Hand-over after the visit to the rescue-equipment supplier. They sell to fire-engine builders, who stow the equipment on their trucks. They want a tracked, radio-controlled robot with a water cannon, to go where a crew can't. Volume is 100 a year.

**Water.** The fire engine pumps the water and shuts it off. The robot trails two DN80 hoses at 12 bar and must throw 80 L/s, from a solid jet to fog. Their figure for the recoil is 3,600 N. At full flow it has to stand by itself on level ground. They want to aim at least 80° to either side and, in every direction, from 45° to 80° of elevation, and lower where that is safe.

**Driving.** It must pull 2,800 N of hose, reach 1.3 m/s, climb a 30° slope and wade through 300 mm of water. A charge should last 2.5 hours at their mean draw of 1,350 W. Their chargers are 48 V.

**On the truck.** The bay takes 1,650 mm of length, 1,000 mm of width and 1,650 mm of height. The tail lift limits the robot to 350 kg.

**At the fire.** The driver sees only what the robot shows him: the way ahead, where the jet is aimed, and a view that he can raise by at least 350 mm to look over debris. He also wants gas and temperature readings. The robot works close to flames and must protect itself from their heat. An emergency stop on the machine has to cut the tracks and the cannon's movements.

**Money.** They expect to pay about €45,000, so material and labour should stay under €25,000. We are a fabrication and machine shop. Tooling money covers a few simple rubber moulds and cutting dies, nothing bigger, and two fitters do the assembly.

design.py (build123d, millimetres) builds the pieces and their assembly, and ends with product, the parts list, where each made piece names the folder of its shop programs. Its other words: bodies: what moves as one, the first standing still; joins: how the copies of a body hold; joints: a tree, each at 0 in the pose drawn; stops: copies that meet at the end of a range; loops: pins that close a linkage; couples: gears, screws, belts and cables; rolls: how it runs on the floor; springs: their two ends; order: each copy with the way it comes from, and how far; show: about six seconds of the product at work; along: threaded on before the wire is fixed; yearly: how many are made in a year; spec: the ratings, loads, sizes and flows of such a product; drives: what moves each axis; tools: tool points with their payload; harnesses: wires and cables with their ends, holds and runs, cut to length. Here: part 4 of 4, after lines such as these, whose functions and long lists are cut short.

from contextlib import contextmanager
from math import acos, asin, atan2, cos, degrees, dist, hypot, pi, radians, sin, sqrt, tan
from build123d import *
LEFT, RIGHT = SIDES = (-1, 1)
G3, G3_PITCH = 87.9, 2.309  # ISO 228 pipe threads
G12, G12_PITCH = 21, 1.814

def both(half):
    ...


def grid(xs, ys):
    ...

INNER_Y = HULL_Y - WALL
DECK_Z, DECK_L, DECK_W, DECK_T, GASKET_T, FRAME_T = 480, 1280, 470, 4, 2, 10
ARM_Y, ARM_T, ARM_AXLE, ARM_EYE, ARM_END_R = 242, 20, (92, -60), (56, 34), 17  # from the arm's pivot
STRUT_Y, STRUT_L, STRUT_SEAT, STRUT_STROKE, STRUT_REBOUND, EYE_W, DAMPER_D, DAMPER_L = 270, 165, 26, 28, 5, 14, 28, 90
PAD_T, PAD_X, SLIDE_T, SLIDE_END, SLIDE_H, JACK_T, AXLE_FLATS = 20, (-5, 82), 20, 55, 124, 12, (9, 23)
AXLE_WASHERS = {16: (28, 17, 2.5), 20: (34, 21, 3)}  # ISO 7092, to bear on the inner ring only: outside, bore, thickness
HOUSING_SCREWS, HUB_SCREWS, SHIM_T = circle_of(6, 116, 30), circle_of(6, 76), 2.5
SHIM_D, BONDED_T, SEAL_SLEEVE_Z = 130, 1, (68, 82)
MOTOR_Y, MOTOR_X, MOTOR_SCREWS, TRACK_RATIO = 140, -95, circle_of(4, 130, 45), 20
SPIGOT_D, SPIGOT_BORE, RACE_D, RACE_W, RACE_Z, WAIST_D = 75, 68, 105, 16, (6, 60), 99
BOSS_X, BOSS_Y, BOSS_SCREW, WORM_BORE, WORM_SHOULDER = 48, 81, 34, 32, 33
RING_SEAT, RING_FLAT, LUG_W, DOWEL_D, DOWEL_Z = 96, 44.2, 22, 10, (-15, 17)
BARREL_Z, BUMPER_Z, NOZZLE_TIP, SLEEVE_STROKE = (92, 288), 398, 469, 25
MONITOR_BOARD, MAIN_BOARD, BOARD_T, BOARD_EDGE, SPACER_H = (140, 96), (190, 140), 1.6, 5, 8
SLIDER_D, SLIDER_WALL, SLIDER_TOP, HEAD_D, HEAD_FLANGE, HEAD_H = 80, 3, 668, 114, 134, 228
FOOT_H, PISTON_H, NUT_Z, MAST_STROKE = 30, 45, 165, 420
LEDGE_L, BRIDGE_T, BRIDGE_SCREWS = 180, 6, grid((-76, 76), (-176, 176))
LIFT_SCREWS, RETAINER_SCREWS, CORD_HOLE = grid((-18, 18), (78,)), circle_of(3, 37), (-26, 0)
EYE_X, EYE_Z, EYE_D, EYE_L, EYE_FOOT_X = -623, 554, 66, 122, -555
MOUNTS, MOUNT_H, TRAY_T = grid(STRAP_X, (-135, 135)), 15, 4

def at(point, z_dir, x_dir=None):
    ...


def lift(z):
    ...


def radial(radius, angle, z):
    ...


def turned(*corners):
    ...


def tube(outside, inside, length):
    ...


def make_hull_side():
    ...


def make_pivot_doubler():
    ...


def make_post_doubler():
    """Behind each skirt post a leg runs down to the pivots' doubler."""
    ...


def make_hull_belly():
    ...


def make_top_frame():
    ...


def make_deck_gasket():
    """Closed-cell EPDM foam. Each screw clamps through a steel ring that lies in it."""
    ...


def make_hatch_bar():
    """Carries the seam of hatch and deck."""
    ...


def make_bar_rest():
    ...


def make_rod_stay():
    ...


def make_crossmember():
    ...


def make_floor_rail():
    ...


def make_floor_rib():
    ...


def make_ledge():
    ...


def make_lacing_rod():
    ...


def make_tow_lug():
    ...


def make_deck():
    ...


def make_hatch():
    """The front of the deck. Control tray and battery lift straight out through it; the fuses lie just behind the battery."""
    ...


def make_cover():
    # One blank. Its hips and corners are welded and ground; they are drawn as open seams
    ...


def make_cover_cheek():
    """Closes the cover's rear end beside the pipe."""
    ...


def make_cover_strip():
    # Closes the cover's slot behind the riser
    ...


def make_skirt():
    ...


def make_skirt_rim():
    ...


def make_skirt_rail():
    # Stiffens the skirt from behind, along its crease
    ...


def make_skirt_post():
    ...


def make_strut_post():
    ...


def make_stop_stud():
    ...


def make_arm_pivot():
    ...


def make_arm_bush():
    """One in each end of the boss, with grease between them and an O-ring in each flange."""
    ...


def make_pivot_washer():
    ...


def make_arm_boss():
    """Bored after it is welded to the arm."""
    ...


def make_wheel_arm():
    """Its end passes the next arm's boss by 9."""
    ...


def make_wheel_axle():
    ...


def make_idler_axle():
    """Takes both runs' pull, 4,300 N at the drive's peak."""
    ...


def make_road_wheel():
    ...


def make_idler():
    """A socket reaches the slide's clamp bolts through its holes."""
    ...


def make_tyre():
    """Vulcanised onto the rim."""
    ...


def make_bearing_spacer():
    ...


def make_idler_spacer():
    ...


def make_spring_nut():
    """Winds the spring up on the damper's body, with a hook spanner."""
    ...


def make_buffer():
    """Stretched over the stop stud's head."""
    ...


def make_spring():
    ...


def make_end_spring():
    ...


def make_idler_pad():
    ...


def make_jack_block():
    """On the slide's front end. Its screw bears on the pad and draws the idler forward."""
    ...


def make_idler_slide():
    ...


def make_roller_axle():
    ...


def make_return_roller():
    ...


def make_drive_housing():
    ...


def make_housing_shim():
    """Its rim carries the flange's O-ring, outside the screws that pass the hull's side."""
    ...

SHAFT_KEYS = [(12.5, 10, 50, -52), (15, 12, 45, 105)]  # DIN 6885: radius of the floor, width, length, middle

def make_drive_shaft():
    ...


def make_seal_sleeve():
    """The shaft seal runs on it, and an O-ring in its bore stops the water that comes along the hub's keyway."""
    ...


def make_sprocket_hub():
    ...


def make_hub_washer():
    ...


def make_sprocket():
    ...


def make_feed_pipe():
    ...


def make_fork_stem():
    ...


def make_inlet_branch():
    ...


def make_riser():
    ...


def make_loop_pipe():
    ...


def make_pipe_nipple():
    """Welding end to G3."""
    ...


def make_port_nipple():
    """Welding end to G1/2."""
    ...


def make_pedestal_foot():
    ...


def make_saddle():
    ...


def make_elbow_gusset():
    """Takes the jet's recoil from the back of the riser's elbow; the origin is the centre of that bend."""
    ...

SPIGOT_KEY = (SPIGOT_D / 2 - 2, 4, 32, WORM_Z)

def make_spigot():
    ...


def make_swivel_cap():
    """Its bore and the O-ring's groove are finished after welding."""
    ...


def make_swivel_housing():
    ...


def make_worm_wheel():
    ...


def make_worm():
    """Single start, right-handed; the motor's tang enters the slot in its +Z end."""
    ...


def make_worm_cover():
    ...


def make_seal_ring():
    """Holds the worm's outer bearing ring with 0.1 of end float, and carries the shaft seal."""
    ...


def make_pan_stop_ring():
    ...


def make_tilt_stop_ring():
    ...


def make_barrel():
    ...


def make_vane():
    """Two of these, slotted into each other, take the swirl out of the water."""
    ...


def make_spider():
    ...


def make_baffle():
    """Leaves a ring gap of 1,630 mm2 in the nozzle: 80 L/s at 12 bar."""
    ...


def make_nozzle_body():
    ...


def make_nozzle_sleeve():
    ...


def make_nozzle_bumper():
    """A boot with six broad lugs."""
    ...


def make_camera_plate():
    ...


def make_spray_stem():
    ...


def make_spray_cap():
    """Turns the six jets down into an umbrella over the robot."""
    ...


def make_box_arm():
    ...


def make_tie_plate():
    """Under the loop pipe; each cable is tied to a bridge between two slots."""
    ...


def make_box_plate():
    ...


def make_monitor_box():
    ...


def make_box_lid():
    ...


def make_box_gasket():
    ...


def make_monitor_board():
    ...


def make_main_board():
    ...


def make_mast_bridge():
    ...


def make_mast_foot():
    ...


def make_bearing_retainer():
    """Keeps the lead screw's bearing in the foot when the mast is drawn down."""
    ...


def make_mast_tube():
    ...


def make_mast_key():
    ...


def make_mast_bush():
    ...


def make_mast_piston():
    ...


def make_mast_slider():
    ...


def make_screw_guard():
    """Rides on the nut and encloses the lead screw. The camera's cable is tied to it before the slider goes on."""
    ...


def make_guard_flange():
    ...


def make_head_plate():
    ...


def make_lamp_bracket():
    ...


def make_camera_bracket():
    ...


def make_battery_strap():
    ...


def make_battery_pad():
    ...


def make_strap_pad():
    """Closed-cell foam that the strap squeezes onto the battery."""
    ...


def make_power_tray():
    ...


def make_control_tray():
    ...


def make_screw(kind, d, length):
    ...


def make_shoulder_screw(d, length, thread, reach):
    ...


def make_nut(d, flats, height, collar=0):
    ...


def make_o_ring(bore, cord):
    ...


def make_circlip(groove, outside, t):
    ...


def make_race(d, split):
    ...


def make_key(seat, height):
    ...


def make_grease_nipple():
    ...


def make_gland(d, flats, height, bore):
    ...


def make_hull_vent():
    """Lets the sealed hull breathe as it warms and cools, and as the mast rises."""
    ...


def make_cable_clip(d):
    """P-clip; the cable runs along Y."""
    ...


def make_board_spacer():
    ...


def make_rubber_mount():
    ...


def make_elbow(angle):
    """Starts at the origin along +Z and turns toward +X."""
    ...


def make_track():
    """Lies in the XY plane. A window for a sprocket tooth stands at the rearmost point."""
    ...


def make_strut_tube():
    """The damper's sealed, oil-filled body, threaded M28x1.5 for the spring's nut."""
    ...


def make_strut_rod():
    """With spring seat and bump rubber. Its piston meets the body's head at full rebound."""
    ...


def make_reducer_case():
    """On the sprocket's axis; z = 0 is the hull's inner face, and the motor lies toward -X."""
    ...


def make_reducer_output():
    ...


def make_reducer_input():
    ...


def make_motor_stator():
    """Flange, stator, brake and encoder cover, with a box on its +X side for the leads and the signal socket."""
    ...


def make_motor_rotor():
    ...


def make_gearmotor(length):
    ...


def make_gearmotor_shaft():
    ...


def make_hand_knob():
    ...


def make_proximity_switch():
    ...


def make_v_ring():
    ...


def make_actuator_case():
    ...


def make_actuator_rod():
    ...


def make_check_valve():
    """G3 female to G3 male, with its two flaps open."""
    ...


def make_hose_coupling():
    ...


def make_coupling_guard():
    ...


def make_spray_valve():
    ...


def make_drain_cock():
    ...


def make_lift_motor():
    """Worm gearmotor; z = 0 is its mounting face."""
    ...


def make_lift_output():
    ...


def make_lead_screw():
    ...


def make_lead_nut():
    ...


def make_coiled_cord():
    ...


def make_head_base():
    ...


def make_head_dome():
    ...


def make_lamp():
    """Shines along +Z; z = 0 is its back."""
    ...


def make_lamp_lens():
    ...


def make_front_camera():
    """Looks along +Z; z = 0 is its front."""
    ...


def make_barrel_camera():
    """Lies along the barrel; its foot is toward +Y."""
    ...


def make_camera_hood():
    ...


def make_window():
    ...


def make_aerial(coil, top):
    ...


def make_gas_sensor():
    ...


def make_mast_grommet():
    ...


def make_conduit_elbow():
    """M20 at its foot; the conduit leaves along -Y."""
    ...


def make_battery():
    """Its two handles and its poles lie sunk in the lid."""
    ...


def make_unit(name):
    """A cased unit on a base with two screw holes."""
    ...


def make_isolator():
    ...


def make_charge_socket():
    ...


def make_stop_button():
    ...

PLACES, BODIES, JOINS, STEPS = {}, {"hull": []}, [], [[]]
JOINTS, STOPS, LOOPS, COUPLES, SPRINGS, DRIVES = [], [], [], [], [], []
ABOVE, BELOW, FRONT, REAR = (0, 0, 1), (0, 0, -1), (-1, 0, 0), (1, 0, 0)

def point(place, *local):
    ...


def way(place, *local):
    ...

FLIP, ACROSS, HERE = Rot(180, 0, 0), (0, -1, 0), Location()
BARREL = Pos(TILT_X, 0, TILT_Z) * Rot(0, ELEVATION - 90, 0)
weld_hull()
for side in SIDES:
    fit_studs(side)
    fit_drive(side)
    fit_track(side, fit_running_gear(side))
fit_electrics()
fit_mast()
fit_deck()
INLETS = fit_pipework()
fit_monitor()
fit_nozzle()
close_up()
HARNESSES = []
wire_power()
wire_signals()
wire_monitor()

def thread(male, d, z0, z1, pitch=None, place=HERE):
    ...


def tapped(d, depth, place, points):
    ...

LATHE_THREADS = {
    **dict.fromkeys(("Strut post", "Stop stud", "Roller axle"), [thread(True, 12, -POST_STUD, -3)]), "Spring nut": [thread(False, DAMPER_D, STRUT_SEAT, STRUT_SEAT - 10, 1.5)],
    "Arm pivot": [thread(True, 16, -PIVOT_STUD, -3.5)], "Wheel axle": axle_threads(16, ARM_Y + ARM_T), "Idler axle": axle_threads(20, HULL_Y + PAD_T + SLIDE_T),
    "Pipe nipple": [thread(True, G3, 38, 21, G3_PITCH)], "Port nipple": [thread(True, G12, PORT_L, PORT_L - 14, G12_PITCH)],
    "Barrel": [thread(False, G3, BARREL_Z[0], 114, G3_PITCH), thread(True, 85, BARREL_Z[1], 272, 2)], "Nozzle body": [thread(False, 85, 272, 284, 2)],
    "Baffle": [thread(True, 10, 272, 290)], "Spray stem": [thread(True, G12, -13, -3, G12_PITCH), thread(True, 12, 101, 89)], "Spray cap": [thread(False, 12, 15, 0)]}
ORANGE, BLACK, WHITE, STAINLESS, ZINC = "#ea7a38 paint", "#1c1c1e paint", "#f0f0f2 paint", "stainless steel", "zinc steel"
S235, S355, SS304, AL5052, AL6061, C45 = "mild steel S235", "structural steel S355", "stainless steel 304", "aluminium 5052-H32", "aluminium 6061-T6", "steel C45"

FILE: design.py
MADE = [
    (S355, BLACK, "Hull side, Wheel arm, Arm boss, Idler slide, Idler pad, Jack block, Tow lug, Pivot doubler, Post doubler, Camera plate"),
    (S235, BLACK, "Hull belly, Top frame, Crossmember, Floor rail, Floor rib, Ledge, Lacing rod, Rod stay, Bar rest, Hatch bar, Lamp bracket"),
    (S235, ZINC, "Battery strap, Hub washer, Bearing spacer, Idler spacer"),
    (C45, ZINC, "Wheel axle, Strut post, Stop stud, Roller axle"),
    (C45, "blackened steel", "Sprocket hub"), ("wear steel 450 HB", BLACK, "Sprocket"), ("alloy steel 42CrMo4", "nickel", "Drive shaft, Arm pivot, Idler axle"),
    ("case-hardening steel 16MnCr5", "steel", "Worm"), ("spring steel", BLACK, "Spring, End spring"), ("steel DC01", ORANGE, "Cover, Cover cheek, Cover strip"),
    (SS304, ORANGE, "Feed pipe, Fork stem, Inlet branch, Riser, Loop pipe, Pipe nipple, Port nipple, Pedestal foot, Saddle, Elbow gusset, Spigot, Swivel cap, Box arm, Tie plate"),
    (SS304, BLACK, "Box plate"),
    (SS304, STAINLESS, "Camera bracket, Vane, Spider, Mast key, Housing shim, Bearing retainer, Pivot washer, Seal sleeve"),
    (AL5052, ORANGE, "Deck, Hatch"), (AL5052, WHITE, "Skirt, Skirt rim"), (AL5052, BLACK, "Box lid"), (AL5052, "aluminium", "Power tray, Control tray, Mast bridge"),
    (AL6061, ORANGE, "Swivel housing, Pan stop ring, Tilt stop ring"), (AL6061, WHITE, "Skirt rail"), (AL6061, "aluminium", "Screw guard, Guard flange"),
    (AL6061, "black anodised", "Road wheel, Idler, Skirt post, Spring nut, Drive housing, Worm cover, Nozzle sleeve, Baffle, Spray stem, Spray cap, Mast tube, Mast slider, Head plate"),
    (AL6061, "#505254 anodised", "Barrel"), (AL6061, "anodised aluminium", "Nozzle body, Mast foot, Seal ring"), (AL6061, BLACK, "Monitor box"),
    ("phosphor bronze", "bronze", "Arm bush, Worm wheel"), ("acetal (POM)", "black plastic", "Return roller, Mast bush, Mast piston"),
    ("rubber CR", "black rubber", "Tyre, Buffer"), ("rubber EPDM", "black rubber", "Nozzle bumper, Battery pad"), ("foam", "black rubber", "Deck gasket, Box gasket, Strap pad"),
    ("FR4", "green plastic", "Main board, Monitor board")]
PIECES = {name: {"folder": name.lower().replace(" ", "_"), "material": material, "finish": finish} for material, finish, names in MADE for name in names.split(", ")}
for name, threads in {**LATHE_THREADS, "Wheel arm": tapped(16, ARM_T, lift(ARM_T), [ARM_AXLE]), "Idler slide": tapped(20, SLIDE_T, lift(SLIDE_T), [(0, 0)])}.items():
    PIECES[name]["threads"] = threads


def buy(what, *parts, **words):
    """Each part of the unit: name, finish, grams, and its threads if it has any."""
    for name, finish, grams, *threads in parts:
        PIECES[name] = {"bought": what, "finish": finish, **({"grams": grams} if grams else {}), **({"threads": threads[0]} if threads else {}), **words}


STANDARDS = {"Cap screw": "ISO4762", "Button screw": "ISO7380", "Hex bolt": "ISO4017", "Set screw": "ISO4026", "Lock nut": "ISO7040", "Thin nut": "ISO4035", "Washer": "ISO7089"}
for name in PLACES:
    kind, _, size = name.rpartition(" ")
    if kind in STANDARDS:
        buy(f"{STANDARDS[kind]} {size}", (name, STAINLESS, 0))
REDUCER_FACE = at((MOTOR_X, 0, MOTOR_Y - INNER_Y), FRONT, (0, 1, 0))
buy("ISO7380 M8x16", ("Skirt screw", WHITE, 0))
buy("ISO 7093 large washer M8", ("Roller washer", STAINLESS, 6), material=SS304)
for size, grams in ((16, 7.6), (20, 13)):
    buy(f"ISO 7092 small washer M{size}", (f"Axle washer M{size}", STAINLESS, grams), material=SS304)
buy("bonded sealing washer M8, 8.7x14x1, stainless with NBR lip", ("Bonded washer M8", STAINLESS, 0.6), material=SS304)
buy("DIN 988 shim ring 6x12x2", ("Gasket ring", STAINLESS, 1.3), material=SS304)
buy("DIN 988 shim ring 4x8x1", ("Lid ring", STAINLESS, 0.3), material=SS304)
buy("closed-end self-clinching nut M5", ("Blind nut M5", STAINLESS, 3, [thread(False, 5, 1.4, -8)]), material=SS304)
buy("ISO 7379 shoulder screw 10x16 M8", ("Shoulder screw 10x16", ZINC, 24, [thread(True, 8, 0, -13)]), material="alloy steel 42CrMo4")
for size, grams in ((12, 0.8), (40, 6), (75, 25)):
    buy(f"DIN 471 circlip {size}", (f"Circlip {size}", STAINLESS, grams), material="stainless spring steel 301")
for size, grams in (("10x8x50", 30), ("12x8x45", 32), ("4x4x32", 3.9)):
    buy(f"DIN 6885 A parallel key {size}", (f"Key {size}", "steel", grams), material=C45)
buy("BEARING 6001", ("Bearing 6001 inner ring", "steel", 0), ("Bearing 6001 outer ring", "steel", 0))
buy("ball bearing 6204-2RS 20x47x14", ("Bearing 6204 inner ring", "steel", 32), ("Bearing 6204 outer ring", "steel", 78), material="bearing steel 100Cr6")
buy("ball bearing 6205-2RS 25x52x15", ("Bearing 6205 inner ring", "steel", 42), ("Bearing 6205 outer ring", "steel", 88), material="bearing steel 100Cr6")
buy("ball bearing 6208-2RS 40x80x18", ("Bearing 6208 inner ring", "steel", 130), ("Bearing 6208 outer ring", "steel", 240), material="bearing steel 100Cr6")
buy("sealed angular-contact ball bearing 71915 AC-2RS 75x105x16", ("Bearing 71915 inner ring", "steel", 160), ("Bearing 71915 outer ring", "steel", 200), material="bearing steel 100Cr6")
buy("angular-contact ball bearing 7201 B 12x32x10", ("Bearing 7201 inner ring", "steel", 11), ("Bearing 7201 outer ring", "steel", 25), material="bearing steel 100Cr6")
buy("oil damper for a coil spring, 170 between eyes, stroke 33, with rebound stop and bump rubber", ("Strut tube", "black anodised", 115, [thread(True, DAMPER_D, 13, 50, 1.5)]), ("Strut rod", "chrome", 105))
buy("DIN 71412 A grease nipple M6", ("Grease nipple", STAINLESS, 3, [thread(True, 6, 0, -5)]), material=SS304)
buy("ISO2338 10x32", ("Stop dowel", STAINLESS, 0))
buy("lock nut M16x1.5", ("Bulkhead nut", "nickel", 9, [thread(False, 16, 0, 5, 1.5)]), material="brass C360")
for size in ("69x3", "80x3", "82x3", "85x3", "87x3", "130x3"):
    buy(f"ORING {size}", (f"O-ring {size}", "black rubber", 0), material="rubber EPDM")
for size in ("25x3", "40x3", "75x3"):  # these lie in grease
    buy(f"ORING {size}", (f"O-ring {size}", "black rubber", 0), material="rubber NBR")
buy("double-lip shaft seal 52x80x8 NBR", ("Drive seal", "black rubber", 30), material="rubber NBR")
buy("shaft seal 12x22x4 NBR", ("Worm seal", "black rubber", 2), material="rubber NBR")
buy("V-ring face seal 90 NBR", ("V-ring", "black rubber", 25), material="rubber NBR")
buy("double-lip wiper 80x88x5 NBR", ("Mast wiper", "black rubber", 6), material="rubber NBR")
buy("DIN 3016 rubber-lined cable clip 8", ("Cable clip", "black rubber", 3))
buy("GLAND M12", ("Gland M12", "nickel", 0))
buy("GLAND M16", ("Gland M16", "nickel", 0))
buy("screw-in membrane vent M12x1.5 IP68, 4 L/min at 70 mbar", ("Hull vent", "black plastic", 3, [thread(True, 12, 0, -10, 1.5)]), material="PA6")
buy("hexagon spacer M3x8 male-female", ("Board spacer", "brass", 1.6, [thread(True, 3, 0, -4), thread(False, 3, SPACER_H, SPACER_H - 6)]), material="brass C360")
buy("anti-vibration mount 15x15 M4 male-female", ("Rubber mount", "black rubber", 7, [thread(True, 4, 0, -8), thread(False, 4, MOUNT_H, MOUNT_H - 6)]))
buy("ASME B16.9 short-radius 90 degree welding elbow, 3 inch 40S", ("Elbow", ORANGE, 1370), material=SS304)
buy("ASME B16.9 short-radius 180 degree welding return, 3 inch 40S", ("Return bend", ORANGE, 2740), material=SS304)
buy("dual-flap check valve G3 PN16", ("Check valve", "brass", 1350, [thread(False, G3, 0, 23, G3_PITCH), thread(True, G3, 52, 68, G3_PITCH)]), material="brass CW617N")
buy("fire hose coupling DN80 with G3 thread and guard ring", ("Hose coupling", "aluminium", 280, [thread(False, G3, 0, 17, G3_PITCH)]), ("Coupling guard", "#4a5aa0 plastic", 70))
buy("ball cock G1/2 PN16", ("Drain cock", STAINLESS, 170, [thread(False, G12, 0, 13.5, G12_PITCH)]), material=SS304)
buy("solenoid valve G1/2 PN16 24 V 10 W", ("Spray valve", STAINLESS, 700, [thread(False, G12, 0, 13.5, G12_PITCH), thread(False, G12, 70, 56.5, G12_PITCH)]), material=SS304)
buy("endless rubber track belt 150 x 60 x 52, steel cores and cords, flame-retardant", ("Track", "black rubber", 19000), material="rubber CR")
buy("right-angle hollow-shaft gearbox 20:1, 250 N m", ("Reducer case", "#8a9096 paint", 5200, tapped(8, 16, HERE, HOUSING_SCREWS) + tapped(8, 16, REDUCER_FACE, MOTOR_SCREWS)),
    ("Reducer output", "steel", 2000), ("Reducer input", "steel", 380))
buy("brushless motor 48 V 1.5 kW 3000 rpm with 24 V spring-applied brake and encoder", ("Motor stator", BLACK, 5600), ("Motor rotor", "steel", 2000))
for title, rating, grams in (("Pan", "2.4 N m 184 rpm", 1200), ("Tilt", "6 N m 77 rpm", 1550)):
    buy(f"planetary gear motor 24 V {rating} with Hall encoder IP67", (f"{title} motor", BLACK, grams), (f"{title} motor shaft", "steel", 25))
buy("DIN 6336 star knob 50, bore 10", ("Hand knob", "black plastic", 45, tapped(5, 6, radial(11, 0, 8), [(0, 0)])))
buy("inductive proximity switch M8x1 NPN 24 V", ("Proximity switch", "nickel", 15, [thread(True, 8, 0, -34, 1)]))
buy("linear actuator 24 V 400 N, stroke 25, with end switches, IP67", ("Nozzle actuator", BLACK, 520), ("Nozzle actuator rod", STAINLESS, 45))
buy("worm gear motor 24 V 0.8 N m 300 rpm with geared limit switches", ("Lift motor", "#8a9096 paint", 900, tapped(5, 12, HERE, LIFT_SCREWS)), ("Lift motor output", "steel", 40))
buy("lead screw Tr16x4 with machined end and flanged nut", ("Lead screw", STAINLESS, 780), ("Lead nut", "bronze", 150))
buy("coiled cable 4x0.25 PUR, 120 to 600 long", ("Coiled cord", "black rubber", 70), material="TPU")

buy("strain-relief sleeve 6 x 16 on the coiled cable's tail", ("Cord sleeve", "black rubber", 1), material="TPU")
buy("dome camera with pan motor, 12 V 8 W 700 TVL IP67", ("Mast camera base", BLACK, 900), ("Mast camera dome", BLACK, 1100))
buy("stainless camera 12 V 2 W 700 TVL 60 degrees IP68", ("Front camera", STAINLESS, 900, [t for s in SIDES for t in tapped(5, 10, at((-20, s * (EYE_D / 2 + 2), EYE_X - EYE_FOOT_X), (0, s, 0), ABOVE), grid(both(15), (0,)))]),
    ("Front camera window", "#30383c plastic", 18))
buy("aiming camera 12 V 2 W 700 TVL 60 degrees IP68", ("Barrel camera", BLACK, 300, tapped(4, 8, at((6, 38, 0), (0, 1, 0), ABOVE), grid((98, 110), (0,)))),
    ("Barrel camera hood", "aluminium", 90), ("Barrel camera window", "#30383c plastic", 18))
buy("LED work lamp 12 V 15 W IP68", ("Lamp", BLACK, 380, tapped(5, 10, FLIP, grid((-4,), both(11)))), ("Lamp lens", "#e4e2e6 plastic", 18))
buy("whip aerial 433 MHz, bulkhead base", ("Data aerial", "#404042 paint", 160, [thread(True, 16, 0, -14, 1.5)]))
buy("whip aerial 350 MHz, bulkhead base", ("Video aerial", "#404042 paint", 170, [thread(True, 16, 0, -14, 1.5)]))
buy("gas and temperature sensor head 12 V with rain cap", ("Gas sensor", "#c8c8d0 paint", 420, [thread(True, 16, 0, -14, 1.5)]))
buy("rubber cable bush 8 in 16", ("Cable bush", "black rubber", 1), material="rubber EPDM")
buy("rubber grommet 100 in 108", ("Mast grommet", "black rubber", 14), material="rubber EPDM")
buy("conduit elbow M20 with lock nut", ("Conduit elbow", "#3a3a3c plastic", 30, [thread(True, 20, 0, -10, 1.5)]), material="PA6")
buy("lock nut M20x1.5", ("Conduit nut", "nickel", 8, [thread(False, 20, 0, 5, 1.5)]), material="brass C360")
buy("lithium battery 48 V 90 Ah 13S18P with BMS protection and thermistor, 250 x 300 x 200", ("Battery", "#2c4a78 paint", 33000))
buy("battery isolator switch 60 V 150 A IP67", ("Isolator", "#b8241c plastic", 220))
buy("charging socket 60 V 30 A with cap IP67", ("Charge socket", "black plastic", 50))
buy("emergency stop button 22 mm, latching, NC, IP67", ("Stop button", "#c8201a plastic", 45, [thread(True, 22, 0, -16, 1)]))
buy("panel nut M22x1", ("Stop button nut", "nickel", 8, [thread(False, 22, 0, 5, 1)]), material="brass C360")
for name, what, finish, grams in (("Motor driver", "brushless motor driver 48 V 35 A, 100 A peak, CAN, brake output, soft start", "aluminium", 750), ("Contactor", "DC contactor 80 V 150 A, coil 24 V", "black plastic", 400),
                                  ("Fuse holder", "fuse holder with 80 A 58 V fuse", "black plastic", 90), ("Negative bar", "busbar 5 x M6 150 A", "black plastic", 120),
                                  ("Fuse block", "fuse block 58 V with 10 A and 25 A blade fuses", "black plastic", 70), ("Converter", "DC-DC converter 48 V to 24 V 15 A, current-limited", "aluminium", 340),
                                  ("Data radio", "radio modem 433 MHz 12 V", "aluminium", 150),
                                  ("Video transmitter", "three-channel video transmitter 350 MHz 12 V", "aluminium", 320)):
    buy(what, (name, finish, grams))


def copies(piece, shape):
    return [place * shape for place in PLACES[piece]]


if __name__ == "__main__":
    assembly = Compound(children=[
        *copies("Hull belly", make_hull_belly()),  # Hull belly
        *copies("Floor rib", make_floor_rib()),  # Floor rib
        *copies("Floor rail", make_floor_rail()),  # Floor rail
        *copies("Tow lug", make_tow_lug()),  # Tow lug
        *copies("Hull side", make_hull_side()),  # Hull side
        *copies("Pivot doubler", make_pivot_doubler()),  # Pivot doubler
        *copies("Post doubler", make_post_doubler()),  # Post doubler
        *copies("Ledge", make_ledge()),  # Ledge
        *copies("Bar rest", make_bar_rest()),  # Bar rest
        *copies("Rod stay", make_rod_stay()),  # Rod stay
        *copies("Lacing rod", make_lacing_rod()),  # Lacing rod
        *copies("Idler pad", make_idler_pad()),  # Idler pad
        *copies("Jack block", make_jack_block()),  # Jack block
        *copies("Crossmember", make_crossmember()),  # Crossmember
        *copies("Top frame", make_top_frame()),  # Top frame
        *copies("Arm pivot", make_arm_pivot()),  # Arm pivot
        *copies("Lock nut M16", make_nut(16, 24, 14.8, 4.8)),  # Lock nut M16
        *copies("Strut post", make_strut_post()),  # Strut post
        *copies("Lock nut M12", make_nut(12, 18, 10.8, 3.6)),  # Lock nut M12
        *copies("Roller axle", make_roller_axle()),  # Roller axle
        *copies("Stop stud", make_stop_stud()),  # Stop stud
        *copies("Skirt post", make_skirt_post()),  # Skirt post
        *copies("Hex bolt M12x35", make_screw("Hex bolt", 12, 35)),  # Hex bolt M12x35
        *copies("Reducer case", make_reducer_case()),  # Reducer case
        *copies("Reducer output", make_reducer_output()),  # Reducer output
        *copies("Reducer input", make_reducer_input()),  # Reducer input
        *copies("Drive housing", make_drive_housing()),  # Drive housing
        *copies("O-ring 130x3", make_o_ring(SHIM_D, 3)),  # O-ring 130x3
        *copies("Housing shim", make_housing_shim()),  # Housing shim
        *copies("Bearing 6208 inner ring", tube(54, 40, 18)),  # Bearing 6208 inner ring
        *copies("Bearing 6208 outer ring", tube(80, 54.2, 18)),  # Bearing 6208 outer ring
        *copies("Drive shaft", make_drive_shaft()),  # Drive shaft
        *copies("Drive seal", tube(80, 52, 8)),  # Drive seal
        *copies("Circlip 40", make_circlip(37.5, 48, 1.75)),  # Circlip 40
        *copies("O-ring 40x3", make_o_ring(40, 3)),  # O-ring 40x3
        *copies("Seal sleeve", make_seal_sleeve()),  # Seal sleeve
        *copies("Key 10x8x50", make_key(SHAFT_KEYS[0], 8)),  # Key 10x8x50
        *copies("Key 12x8x45", make_key(SHAFT_KEYS[1], 8)),  # Key 12x8x45
        *copies("Bonded washer M8", tube(14, 8.7, BONDED_T)),  # Bonded washer M8
        *copies("Cap screw M8x30", make_screw("Cap screw", 8, 30)),  # Cap screw M8x30
        *copies("Sprocket hub", make_sprocket_hub()),  # Sprocket hub
        *copies("Sprocket", make_sprocket()),  # Sprocket
        *copies("Hub washer", make_hub_washer()),  # Hub washer
        *copies("Hex bolt M12x30", make_screw("Hex bolt", 12, 30)),  # Hex bolt M12x30
        *copies("Motor stator", make_motor_stator()),  # Motor stator
        *copies("Motor rotor", make_motor_rotor()),  # Motor rotor
        *copies("Cap screw M8x25", make_screw("Cap screw", 8, 25)),  # Cap screw M8x25
        *copies("Idler slide", make_idler_slide()),  # Idler slide
        *copies("Idler axle", make_idler_axle()),  # Idler axle
        *copies("Washer M12", tube(24, 13, 2.5)),  # Washer M12
        *copies("Hex bolt M12x40", make_screw("Hex bolt", 12, 40)),  # Hex bolt M12x40
        *copies("Wheel axle", make_wheel_axle()),  # Wheel axle
        *copies("Washer M10", tube(20, 10.5, 2)),  # Washer M10
        *copies("Hex bolt M10x35", make_screw("Hex bolt", 10, 35)),  # Hex bolt M10x35
        *copies("Thin nut M10", make_nut(10, 16, 5)),  # Thin nut M10
        *copies("Hex bolt M10x60", make_screw("Hex bolt", 10, 60)),  # Hex bolt M10x60
        *copies("Arm boss", make_arm_boss()),  # Arm boss
        *copies("Wheel arm", make_wheel_arm()),  # Wheel arm
        *copies("Arm bush", make_arm_bush()),  # Arm bush
        *copies("O-ring 25x3", make_o_ring(25, 3)),  # O-ring 25x3
        *copies("Grease nipple", make_grease_nipple()),  # Grease nipple
        *copies("Pivot washer", make_pivot_washer()),  # Pivot washer
        *copies("Strut tube", make_strut_tube()),  # Strut tube
        *copies("Spring", make_spring()),  # Spring
        *copies("End spring", make_end_spring()),  # End spring
        *copies("Spring nut", make_spring_nut()),  # Spring nut
        *copies("Strut rod", make_strut_rod()),  # Strut rod
        *copies("Buffer", make_buffer()),  # Buffer
        *copies("Shoulder screw 10x16", make_shoulder_screw(10, 16, 8, 13)),  # Shoulder screw 10x16
        *copies("Road wheel", make_road_wheel()),  # Road wheel
        *copies("Tyre", make_tyre()),  # Tyre
        *copies("Bearing 6204 inner ring", tube(28.6, 20, 14)),  # Bearing 6204 inner ring
        *copies("Bearing 6204 outer ring", tube(47, 29.2, 14)),  # Bearing 6204 outer ring
        *copies("Bearing spacer", make_bearing_spacer()),  # Bearing spacer
        *copies("Axle washer M16", tube(*AXLE_WASHERS[16])),  # Axle washer M16
        *copies("Idler", make_idler()),  # Idler
        *copies("Bearing 6205 inner ring", tube(33.6, 25, 15)),  # Bearing 6205 inner ring
        *copies("Bearing 6205 outer ring", tube(52, 34.2, 15)),  # Bearing 6205 outer ring
        *copies("Idler spacer", make_idler_spacer()),  # Idler spacer
        *copies("Axle washer M20", tube(*AXLE_WASHERS[20])),  # Axle washer M20
        *copies("Lock nut M20", make_nut(20, 30, 18, 6)),  # Lock nut M20
        *copies("Return roller", make_return_roller()),  # Return roller
        *copies("Roller washer", tube(24, 8.4, 2)),  # Roller washer
        *copies("Hex bolt M8x16", make_screw("Hex bolt", 8, 16)),  # Hex bolt M8x16
        *copies("Track", make_track()),  # Track
        *copies("Power tray", make_power_tray()),  # Power tray
        *copies("Motor driver", make_unit("Motor driver")),  # Motor driver
        *copies("Contactor", make_unit("Contactor")),  # Contactor
        *copies("Fuse holder", make_unit("Fuse holder")),  # Fuse holder
        *copies("Negative bar", make_unit("Negative bar")),  # Negative bar
        *copies("Fuse block", make_unit("Fuse block")),  # Fuse block
        *copies("Cap screw M4x8", make_screw("Cap screw", 4, 8)),  # Cap screw M4x8
        *copies("Cap screw M6x12", make_screw("Cap screw", 6, 12)),  # Cap screw M6x12
        *copies("Battery pad", make_battery_pad()),  # Battery pad
        *copies("Battery", make_battery()),  # Battery
        *copies("Strap pad", make_strap_pad()),  # Strap pad
        *copies("Battery strap", make_battery_strap()),  # Battery strap
        *copies("Rubber mount", make_rubber_mount()),  # Rubber mount
        *copies("Control tray", make_control_tray()),  # Control tray
        *copies("Converter", make_unit("Converter")),  # Converter
        *copies("Data radio", make_unit("Data radio")),  # Data radio
        *copies("Video transmitter", make_unit("Video transmitter")),  # Video transmitter
        *copies("Board spacer", make_board_spacer()),  # Board spacer
        *copies("Main board", make_main_board()),  # Main board
        *copies("Cap screw M3x6", make_screw("Cap screw", 3, 6)),  # Cap screw M3x6
        *copies("Isolator", make_isolator()),  # Isolator
        *copies("Button screw M5x16", make_screw("Button screw", 5, 16)),  # Button screw M5x16
        *copies("Lock nut M5", make_nut(5, 8, 4.7, 1.5)),  # Lock nut M5
        *copies("Charge socket", make_charge_socket()),  # Charge socket
        *copies("Stop button", make_stop_button()),  # Stop button
        *copies("Stop button nut", make_nut(22, 27, 5)),  # Stop button nut
        *copies("Mast bridge", make_mast_bridge()),  # Mast bridge
        *copies("Cable bush", tube(16.5, 8, BRIDGE_T)),  # Cable bush
        *copies("Mast foot", make_mast_foot()),  # Mast foot
        *copies("Cap screw M6x16", make_screw("Cap screw", 6, 16)),  # Cap screw M6x16
        *copies("Bearing 6001 inner ring", tube(17.1, 12, 8)),  # Bearing 6001 inner ring
        *copies("Bearing 6001 outer ring", tube(28, 17.7, 8)),  # Bearing 6001 outer ring
        *copies("Bearing retainer", make_bearing_retainer()),  # Bearing retainer
        *copies("Coiled cord", make_coiled_cord()),  # Coiled cord
        *copies("Mast piston", make_mast_piston()),  # Mast piston
        *copies("Cord sleeve", turned((0, 0), (6.2, 0, 0.5), (6.2, 16), (7.6, 16), (7.6, 18), (0, 18))),  # Cord sleeve
        *copies("Lead screw", make_lead_screw()),  # Lead screw
        *copies("Lead nut", make_lead_nut()),  # Lead nut
        *copies("Circlip 12", make_circlip(11.5, 16.5, 1)),  # Circlip 12
        *copies("Lift motor", make_lift_motor()),  # Lift motor
        *copies("Lift motor output", make_lift_output()),  # Lift motor output
        *copies("Cap screw M5x16", make_screw("Cap screw", 5, 16)),  # Cap screw M5x16
        *copies("Cap screw M5x20", make_screw("Cap screw", 5, 20)),  # Cap screw M5x20
        *copies("Guard flange", make_guard_flange()),  # Guard flange
        *copies("Screw guard", make_screw_guard()),  # Screw guard
        *copies("Cap screw M5x30", make_screw("Cap screw", 5, 30)),  # Cap screw M5x30
        *copies("Mast slider", make_mast_slider()),  # Mast slider
        *copies("Set screw M4x10", make_screw("Set screw", 4, 10)),  # Set screw M4x10
        *copies("Mast tube", make_mast_tube()),  # Mast tube
        *copies("Mast key", make_mast_key()),  # Mast key
        *copies("Button screw M4x8", make_screw("Button screw", 4, 8)),  # Button screw M4x8
        *copies("Mast bush", make_mast_bush()),  # Mast bush
        *copies("Mast wiper", tube(88, SLIDER_D - 1, 5)),  # Mast wiper
        *copies("O-ring 80x3", make_o_ring(80, 3)),  # O-ring 80x3
        *copies("O-ring 87x3", make_o_ring(87, 3)),  # O-ring 87x3
        *copies("Button screw M5x12", make_screw("Button screw", 5, 12)),  # Button screw M5x12
        *copies("Hatch bar", make_hatch_bar()),  # Hatch bar
        *copies("Deck gasket", make_deck_gasket()),  # Deck gasket
        *copies("Gasket ring", tube(12, 6.1, GASKET_T)),  # Gasket ring
        *copies("Deck", make_deck()),  # Deck
        *copies("Mast grommet", make_mast_grommet()),  # Mast grommet
        *copies("Hatch", make_hatch()),  # Hatch
        *copies("Blind nut M5", turned((0, -11.2), (7.6, -11.2), (7.6, -2), (9, -2), (9, 0), (6.45, 0), (6.45, 1.4), (5, 1.4), (5, -9), (0, -9))),  # Blind nut M5
        *copies("Button screw M6x16", make_screw("Button screw", 6, 16)),  # Button screw M6x16
        *copies("Gland M12", make_gland(12, 15, 22, 5.6)),  # Gland M12
        *copies("Gland M16", make_gland(16, 19, 25, 8)),  # Gland M16
        *copies("Hull vent", make_hull_vent()),  # Hull vent
        *copies("Camera bracket", make_camera_bracket()),  # Camera bracket
        *copies("Front camera", make_front_camera()),  # Front camera
        *copies("Front camera window", make_window()),  # Front camera window
        *copies("Button screw M5x8", make_screw("Button screw", 5, 8)),  # Button screw M5x8
        *copies("Lamp bracket", make_lamp_bracket()),  # Lamp bracket
        *copies("Lamp", make_lamp()),  # Lamp
        *copies("Lamp lens", make_lamp_lens()),  # Lamp lens
        *copies("Button screw M5x10", make_screw("Button screw", 5, 10)),  # Button screw M5x10
        *copies("Button screw M5x14", make_screw("Button screw", 5, 14)),  # Button screw M5x14
        *copies("Head plate", make_head_plate()),  # Head plate
        *copies("O-ring 69x3", make_o_ring(69, 3)),  # O-ring 69x3
        *copies("Mast camera base", make_head_base()),  # Mast camera base
        *copies("Mast camera dome", make_head_dome()),  # Mast camera dome
        *copies("Cap screw M5x25", make_screw("Cap screw", 5, 25)),  # Cap screw M5x25
        *copies("Pedestal foot", make_pedestal_foot()),  # Pedestal foot
        *copies("Saddle", make_saddle()),  # Saddle
        *copies("Elbow gusset", make_elbow_gusset()),  # Elbow gusset
        *copies("Feed pipe", make_feed_pipe()),  # Feed pipe
        *copies("Fork stem", make_fork_stem()),  # Fork stem
        *copies("Elbow", make_elbow(90)),  # Elbow
        *copies("Riser", make_riser()),  # Riser
        *copies("Spigot", make_spigot()),  # Spigot
        *copies("Inlet branch", make_inlet_branch()),  # Inlet branch
        *copies("Pipe nipple", make_pipe_nipple()),  # Pipe nipple
        *copies("Port nipple", make_port_nipple()),  # Port nipple
        *copies("Drain cock", make_drain_cock()),  # Drain cock
        *copies("Check valve", make_check_valve()),  # Check valve
        *copies("Hose coupling", make_hose_coupling()),  # Hose coupling
        *copies("Coupling guard", make_coupling_guard()),  # Coupling guard
        *copies("Cover", make_cover()),  # Cover
        *copies("Cover cheek", make_cover_cheek()),  # Cover cheek
        *copies("Conduit elbow", make_conduit_elbow()),  # Conduit elbow
        *copies("Conduit nut", make_nut(20, 24, 5)),  # Conduit nut
        *copies("Cover strip", make_cover_strip()),  # Cover strip
        *copies("Data aerial", make_aerial(445, 888)),  # Data aerial
        *copies("Video aerial", make_aerial(572, 1010)),  # Video aerial
        *copies("Gas sensor", make_gas_sensor()),  # Gas sensor
        *copies("Bulkhead nut", make_nut(16, 22, 5)),  # Bulkhead nut
        *copies("Pan stop ring", make_pan_stop_ring()),  # Pan stop ring
        *copies("Set screw M4x16", make_screw("Set screw", 4, 16)),  # Set screw M4x16
        *copies("Hex bolt M6x8", make_screw("Hex bolt", 6, 8)),  # Hex bolt M6x8
        *copies("V-ring", make_v_ring()),  # V-ring
        *copies("Swivel housing", make_swivel_housing()),  # Swivel housing
        *copies("Stop dowel", turned((0, 0), (DOWEL_D, 0, 1), (DOWEL_D, 32, 1), (0, 32))),  # Stop dowel
        *copies("Bearing 71915 inner ring", make_race(SPIGOT_D, 89.5)),  # Bearing 71915 inner ring
        *copies("Bearing 71915 outer ring", make_race(RACE_D, 89.7)),  # Bearing 71915 outer ring
        *copies("Key 4x4x32", make_key(SPIGOT_KEY, 4)),  # Key 4x4x32
        *copies("Worm wheel", make_worm_wheel()),  # Worm wheel
        *copies("Circlip 75", make_circlip(72, 85, 2.5)),  # Circlip 75
        *copies("Worm", make_worm()),  # Worm
        *copies("Bearing 7201 inner ring", tube(18.4, 12, 10)),  # Bearing 7201 inner ring
        *copies("Bearing 7201 outer ring", tube(WORM_BORE, 18.6, 10)),  # Bearing 7201 outer ring
        *copies("Seal ring", make_seal_ring()),  # Seal ring
        *copies("Worm seal", tube(22, 12, 4)),  # Worm seal
        *copies("Worm cover", make_worm_cover()),  # Worm cover
        *copies("Pan motor", make_gearmotor(122)),  # Pan motor
        *copies("Pan motor shaft", make_gearmotor_shaft()),  # Pan motor shaft
        *copies("Hand knob", make_hand_knob()),  # Hand knob
        *copies("Set screw M5x8", make_screw("Set screw", 5, 8)),  # Set screw M5x8
        *copies("Proximity switch", make_proximity_switch()),  # Proximity switch
        *copies("Swivel cap", make_swivel_cap()),  # Swivel cap
        *copies("O-ring 75x3", make_o_ring(75, 3)),  # O-ring 75x3
        *copies("Loop pipe", make_loop_pipe()),  # Loop pipe
        *copies("Return bend", make_elbow(180)),  # Return bend
        *copies("Tie plate", make_tie_plate()),  # Tie plate
        *copies("Box arm", make_box_arm()),  # Box arm
        *copies("Box plate", make_box_plate()),  # Box plate
        *copies("Tilt stop ring", make_tilt_stop_ring()),  # Tilt stop ring
        *copies("Tilt motor", make_gearmotor(176)),  # Tilt motor
        *copies("Tilt motor shaft", make_gearmotor_shaft()),  # Tilt motor shaft
        *copies("Cable clip", make_cable_clip(8)),  # Cable clip
        *copies("Spray valve", make_spray_valve()),  # Spray valve
        *copies("Spray stem", make_spray_stem()),  # Spray stem
        *copies("Spray cap", make_spray_cap()),  # Spray cap
        *copies("Monitor box", make_monitor_box()),  # Monitor box
        *copies("Monitor board", make_monitor_board()),  # Monitor board
        *copies("Barrel", make_barrel()),  # Barrel
        *copies("Vane", make_vane()),  # Vane
        *copies("O-ring 82x3", make_o_ring(82, 3)),  # O-ring 82x3
        *copies("Nozzle body", make_nozzle_body()),  # Nozzle body
        *copies("Spider", make_spider()),  # Spider
        *copies("Baffle", make_baffle()),  # Baffle
        *copies("Lock nut M10", make_nut(10, 16, 8.4, 3)),  # Lock nut M10
        *copies("O-ring 85x3", make_o_ring(85, 3)),  # O-ring 85x3
        *copies("Nozzle sleeve", make_nozzle_sleeve()),  # Nozzle sleeve
        *copies("Nozzle bumper", make_nozzle_bumper()),  # Nozzle bumper
        *copies("Nozzle actuator", make_actuator_case()),  # Nozzle actuator
        *copies("Nozzle actuator rod", make_actuator_rod()),  # Nozzle actuator rod
        *copies("Cap screw M4x10", make_screw("Cap screw", 4, 10)),  # Cap screw M4x10
        *copies("Cap screw M6x30", make_screw("Cap screw", 6, 30)),  # Cap screw M6x30
        *copies("Camera plate", make_camera_plate()),  # Camera plate
        *copies("Barrel camera", make_barrel_camera()),  # Barrel camera
        *copies("Barrel camera hood", make_camera_hood()),  # Barrel camera hood
        *copies("Barrel camera window", make_window()),  # Barrel camera window
        *copies("Box gasket", make_box_gasket()),  # Box gasket
        *copies("Lid ring", tube(8, 4.1, 1)),  # Lid ring
        *copies("Box lid", make_box_lid()),  # Box lid
        *copies("Button screw M4x12", make_screw("Button screw", 4, 12)),  # Button screw M4x12
        *copies("Skirt", make_skirt()),  # Skirt
        *copies("Skirt rim", make_skirt_rim()),  # Skirt rim
        *copies("Skirt rail", make_skirt_rail()),  # Skirt rail
        *copies("Skirt screw", make_screw("Button screw", 8, 16)),  # Skirt screw
    ])

product = {
    "name": "Tracked firefighting water-cannon robot", "yearly": 100, "pieces": PIECES,
    "bodies": BODIES, "joins": JOINS, "joints": JOINTS, "stops": STOPS, "loops": LOOPS, "couples": COUPLES, "springs": SPRINGS, "drives": DRIVES,
    "harnesses": HARNESSES, "order": STEPS[0],
    "rolls": {"along": FRONT, "wheels": [["left track", "Sprocket-1"], ["right track", "Sprocket-2"]]},
    "tools": [{"on": "Nozzle sleeve-1", "at": point(BARREL, 0, 0, NOZZLE_TIP), "payload_kg": 2}],  # the water in the barrel
    "show": [{"move": {"roll": 600}, "seconds": 1.5}, {"light": True, "seconds": 0.3},
             {"move": {"mast": MAST_STROKE, "camera pan": 60}, "seconds": 1.2},
             {"move": {"pan": 55, "tilt": 25}, "seconds": 1.2},
             {"move": {"pan": -55, "tilt": 5, "nozzle": -SLEEVE_STROKE, "camera pan": -60}, "seconds": 1.8},
             {"move": {"pan": 0, "tilt": -3}, "seconds": 1},
             {"move": {"pan": 0, "tilt": 0, "nozzle": 0, "mast": 0, "camera pan": 0}, "seconds": 1.2}],
    # The controller homes on the switches, counts the motors' encoders, and keeps the jet between the tilt switches, at 42 and 90 degrees.
    # The water is shut off at the fire engine.
    "spec": {"grams": 350000, "volts": 48, "watts": 1350, "run_hours": 2.5,  # the mean draw when driving
             "loads": [{"on": "Barrel-1", "newtons": 3600, "way": way(BARREL, *BELOW), "at": point(BARREL, 0, 0, BARREL_Z[1])}, {"in": "Feed pipe-1", "bar": 12},
                       *[{"on": f"Tow lug-{k}", "newtons": 1400, "way": REAR} for k in (1, 2)]],
             "flows": [{"of": "water", "bar": 12, "in": point(inlet, 20, 0, 92), "out": point(BARREL, 41, 0, 452)} for inlet in INLETS]}}
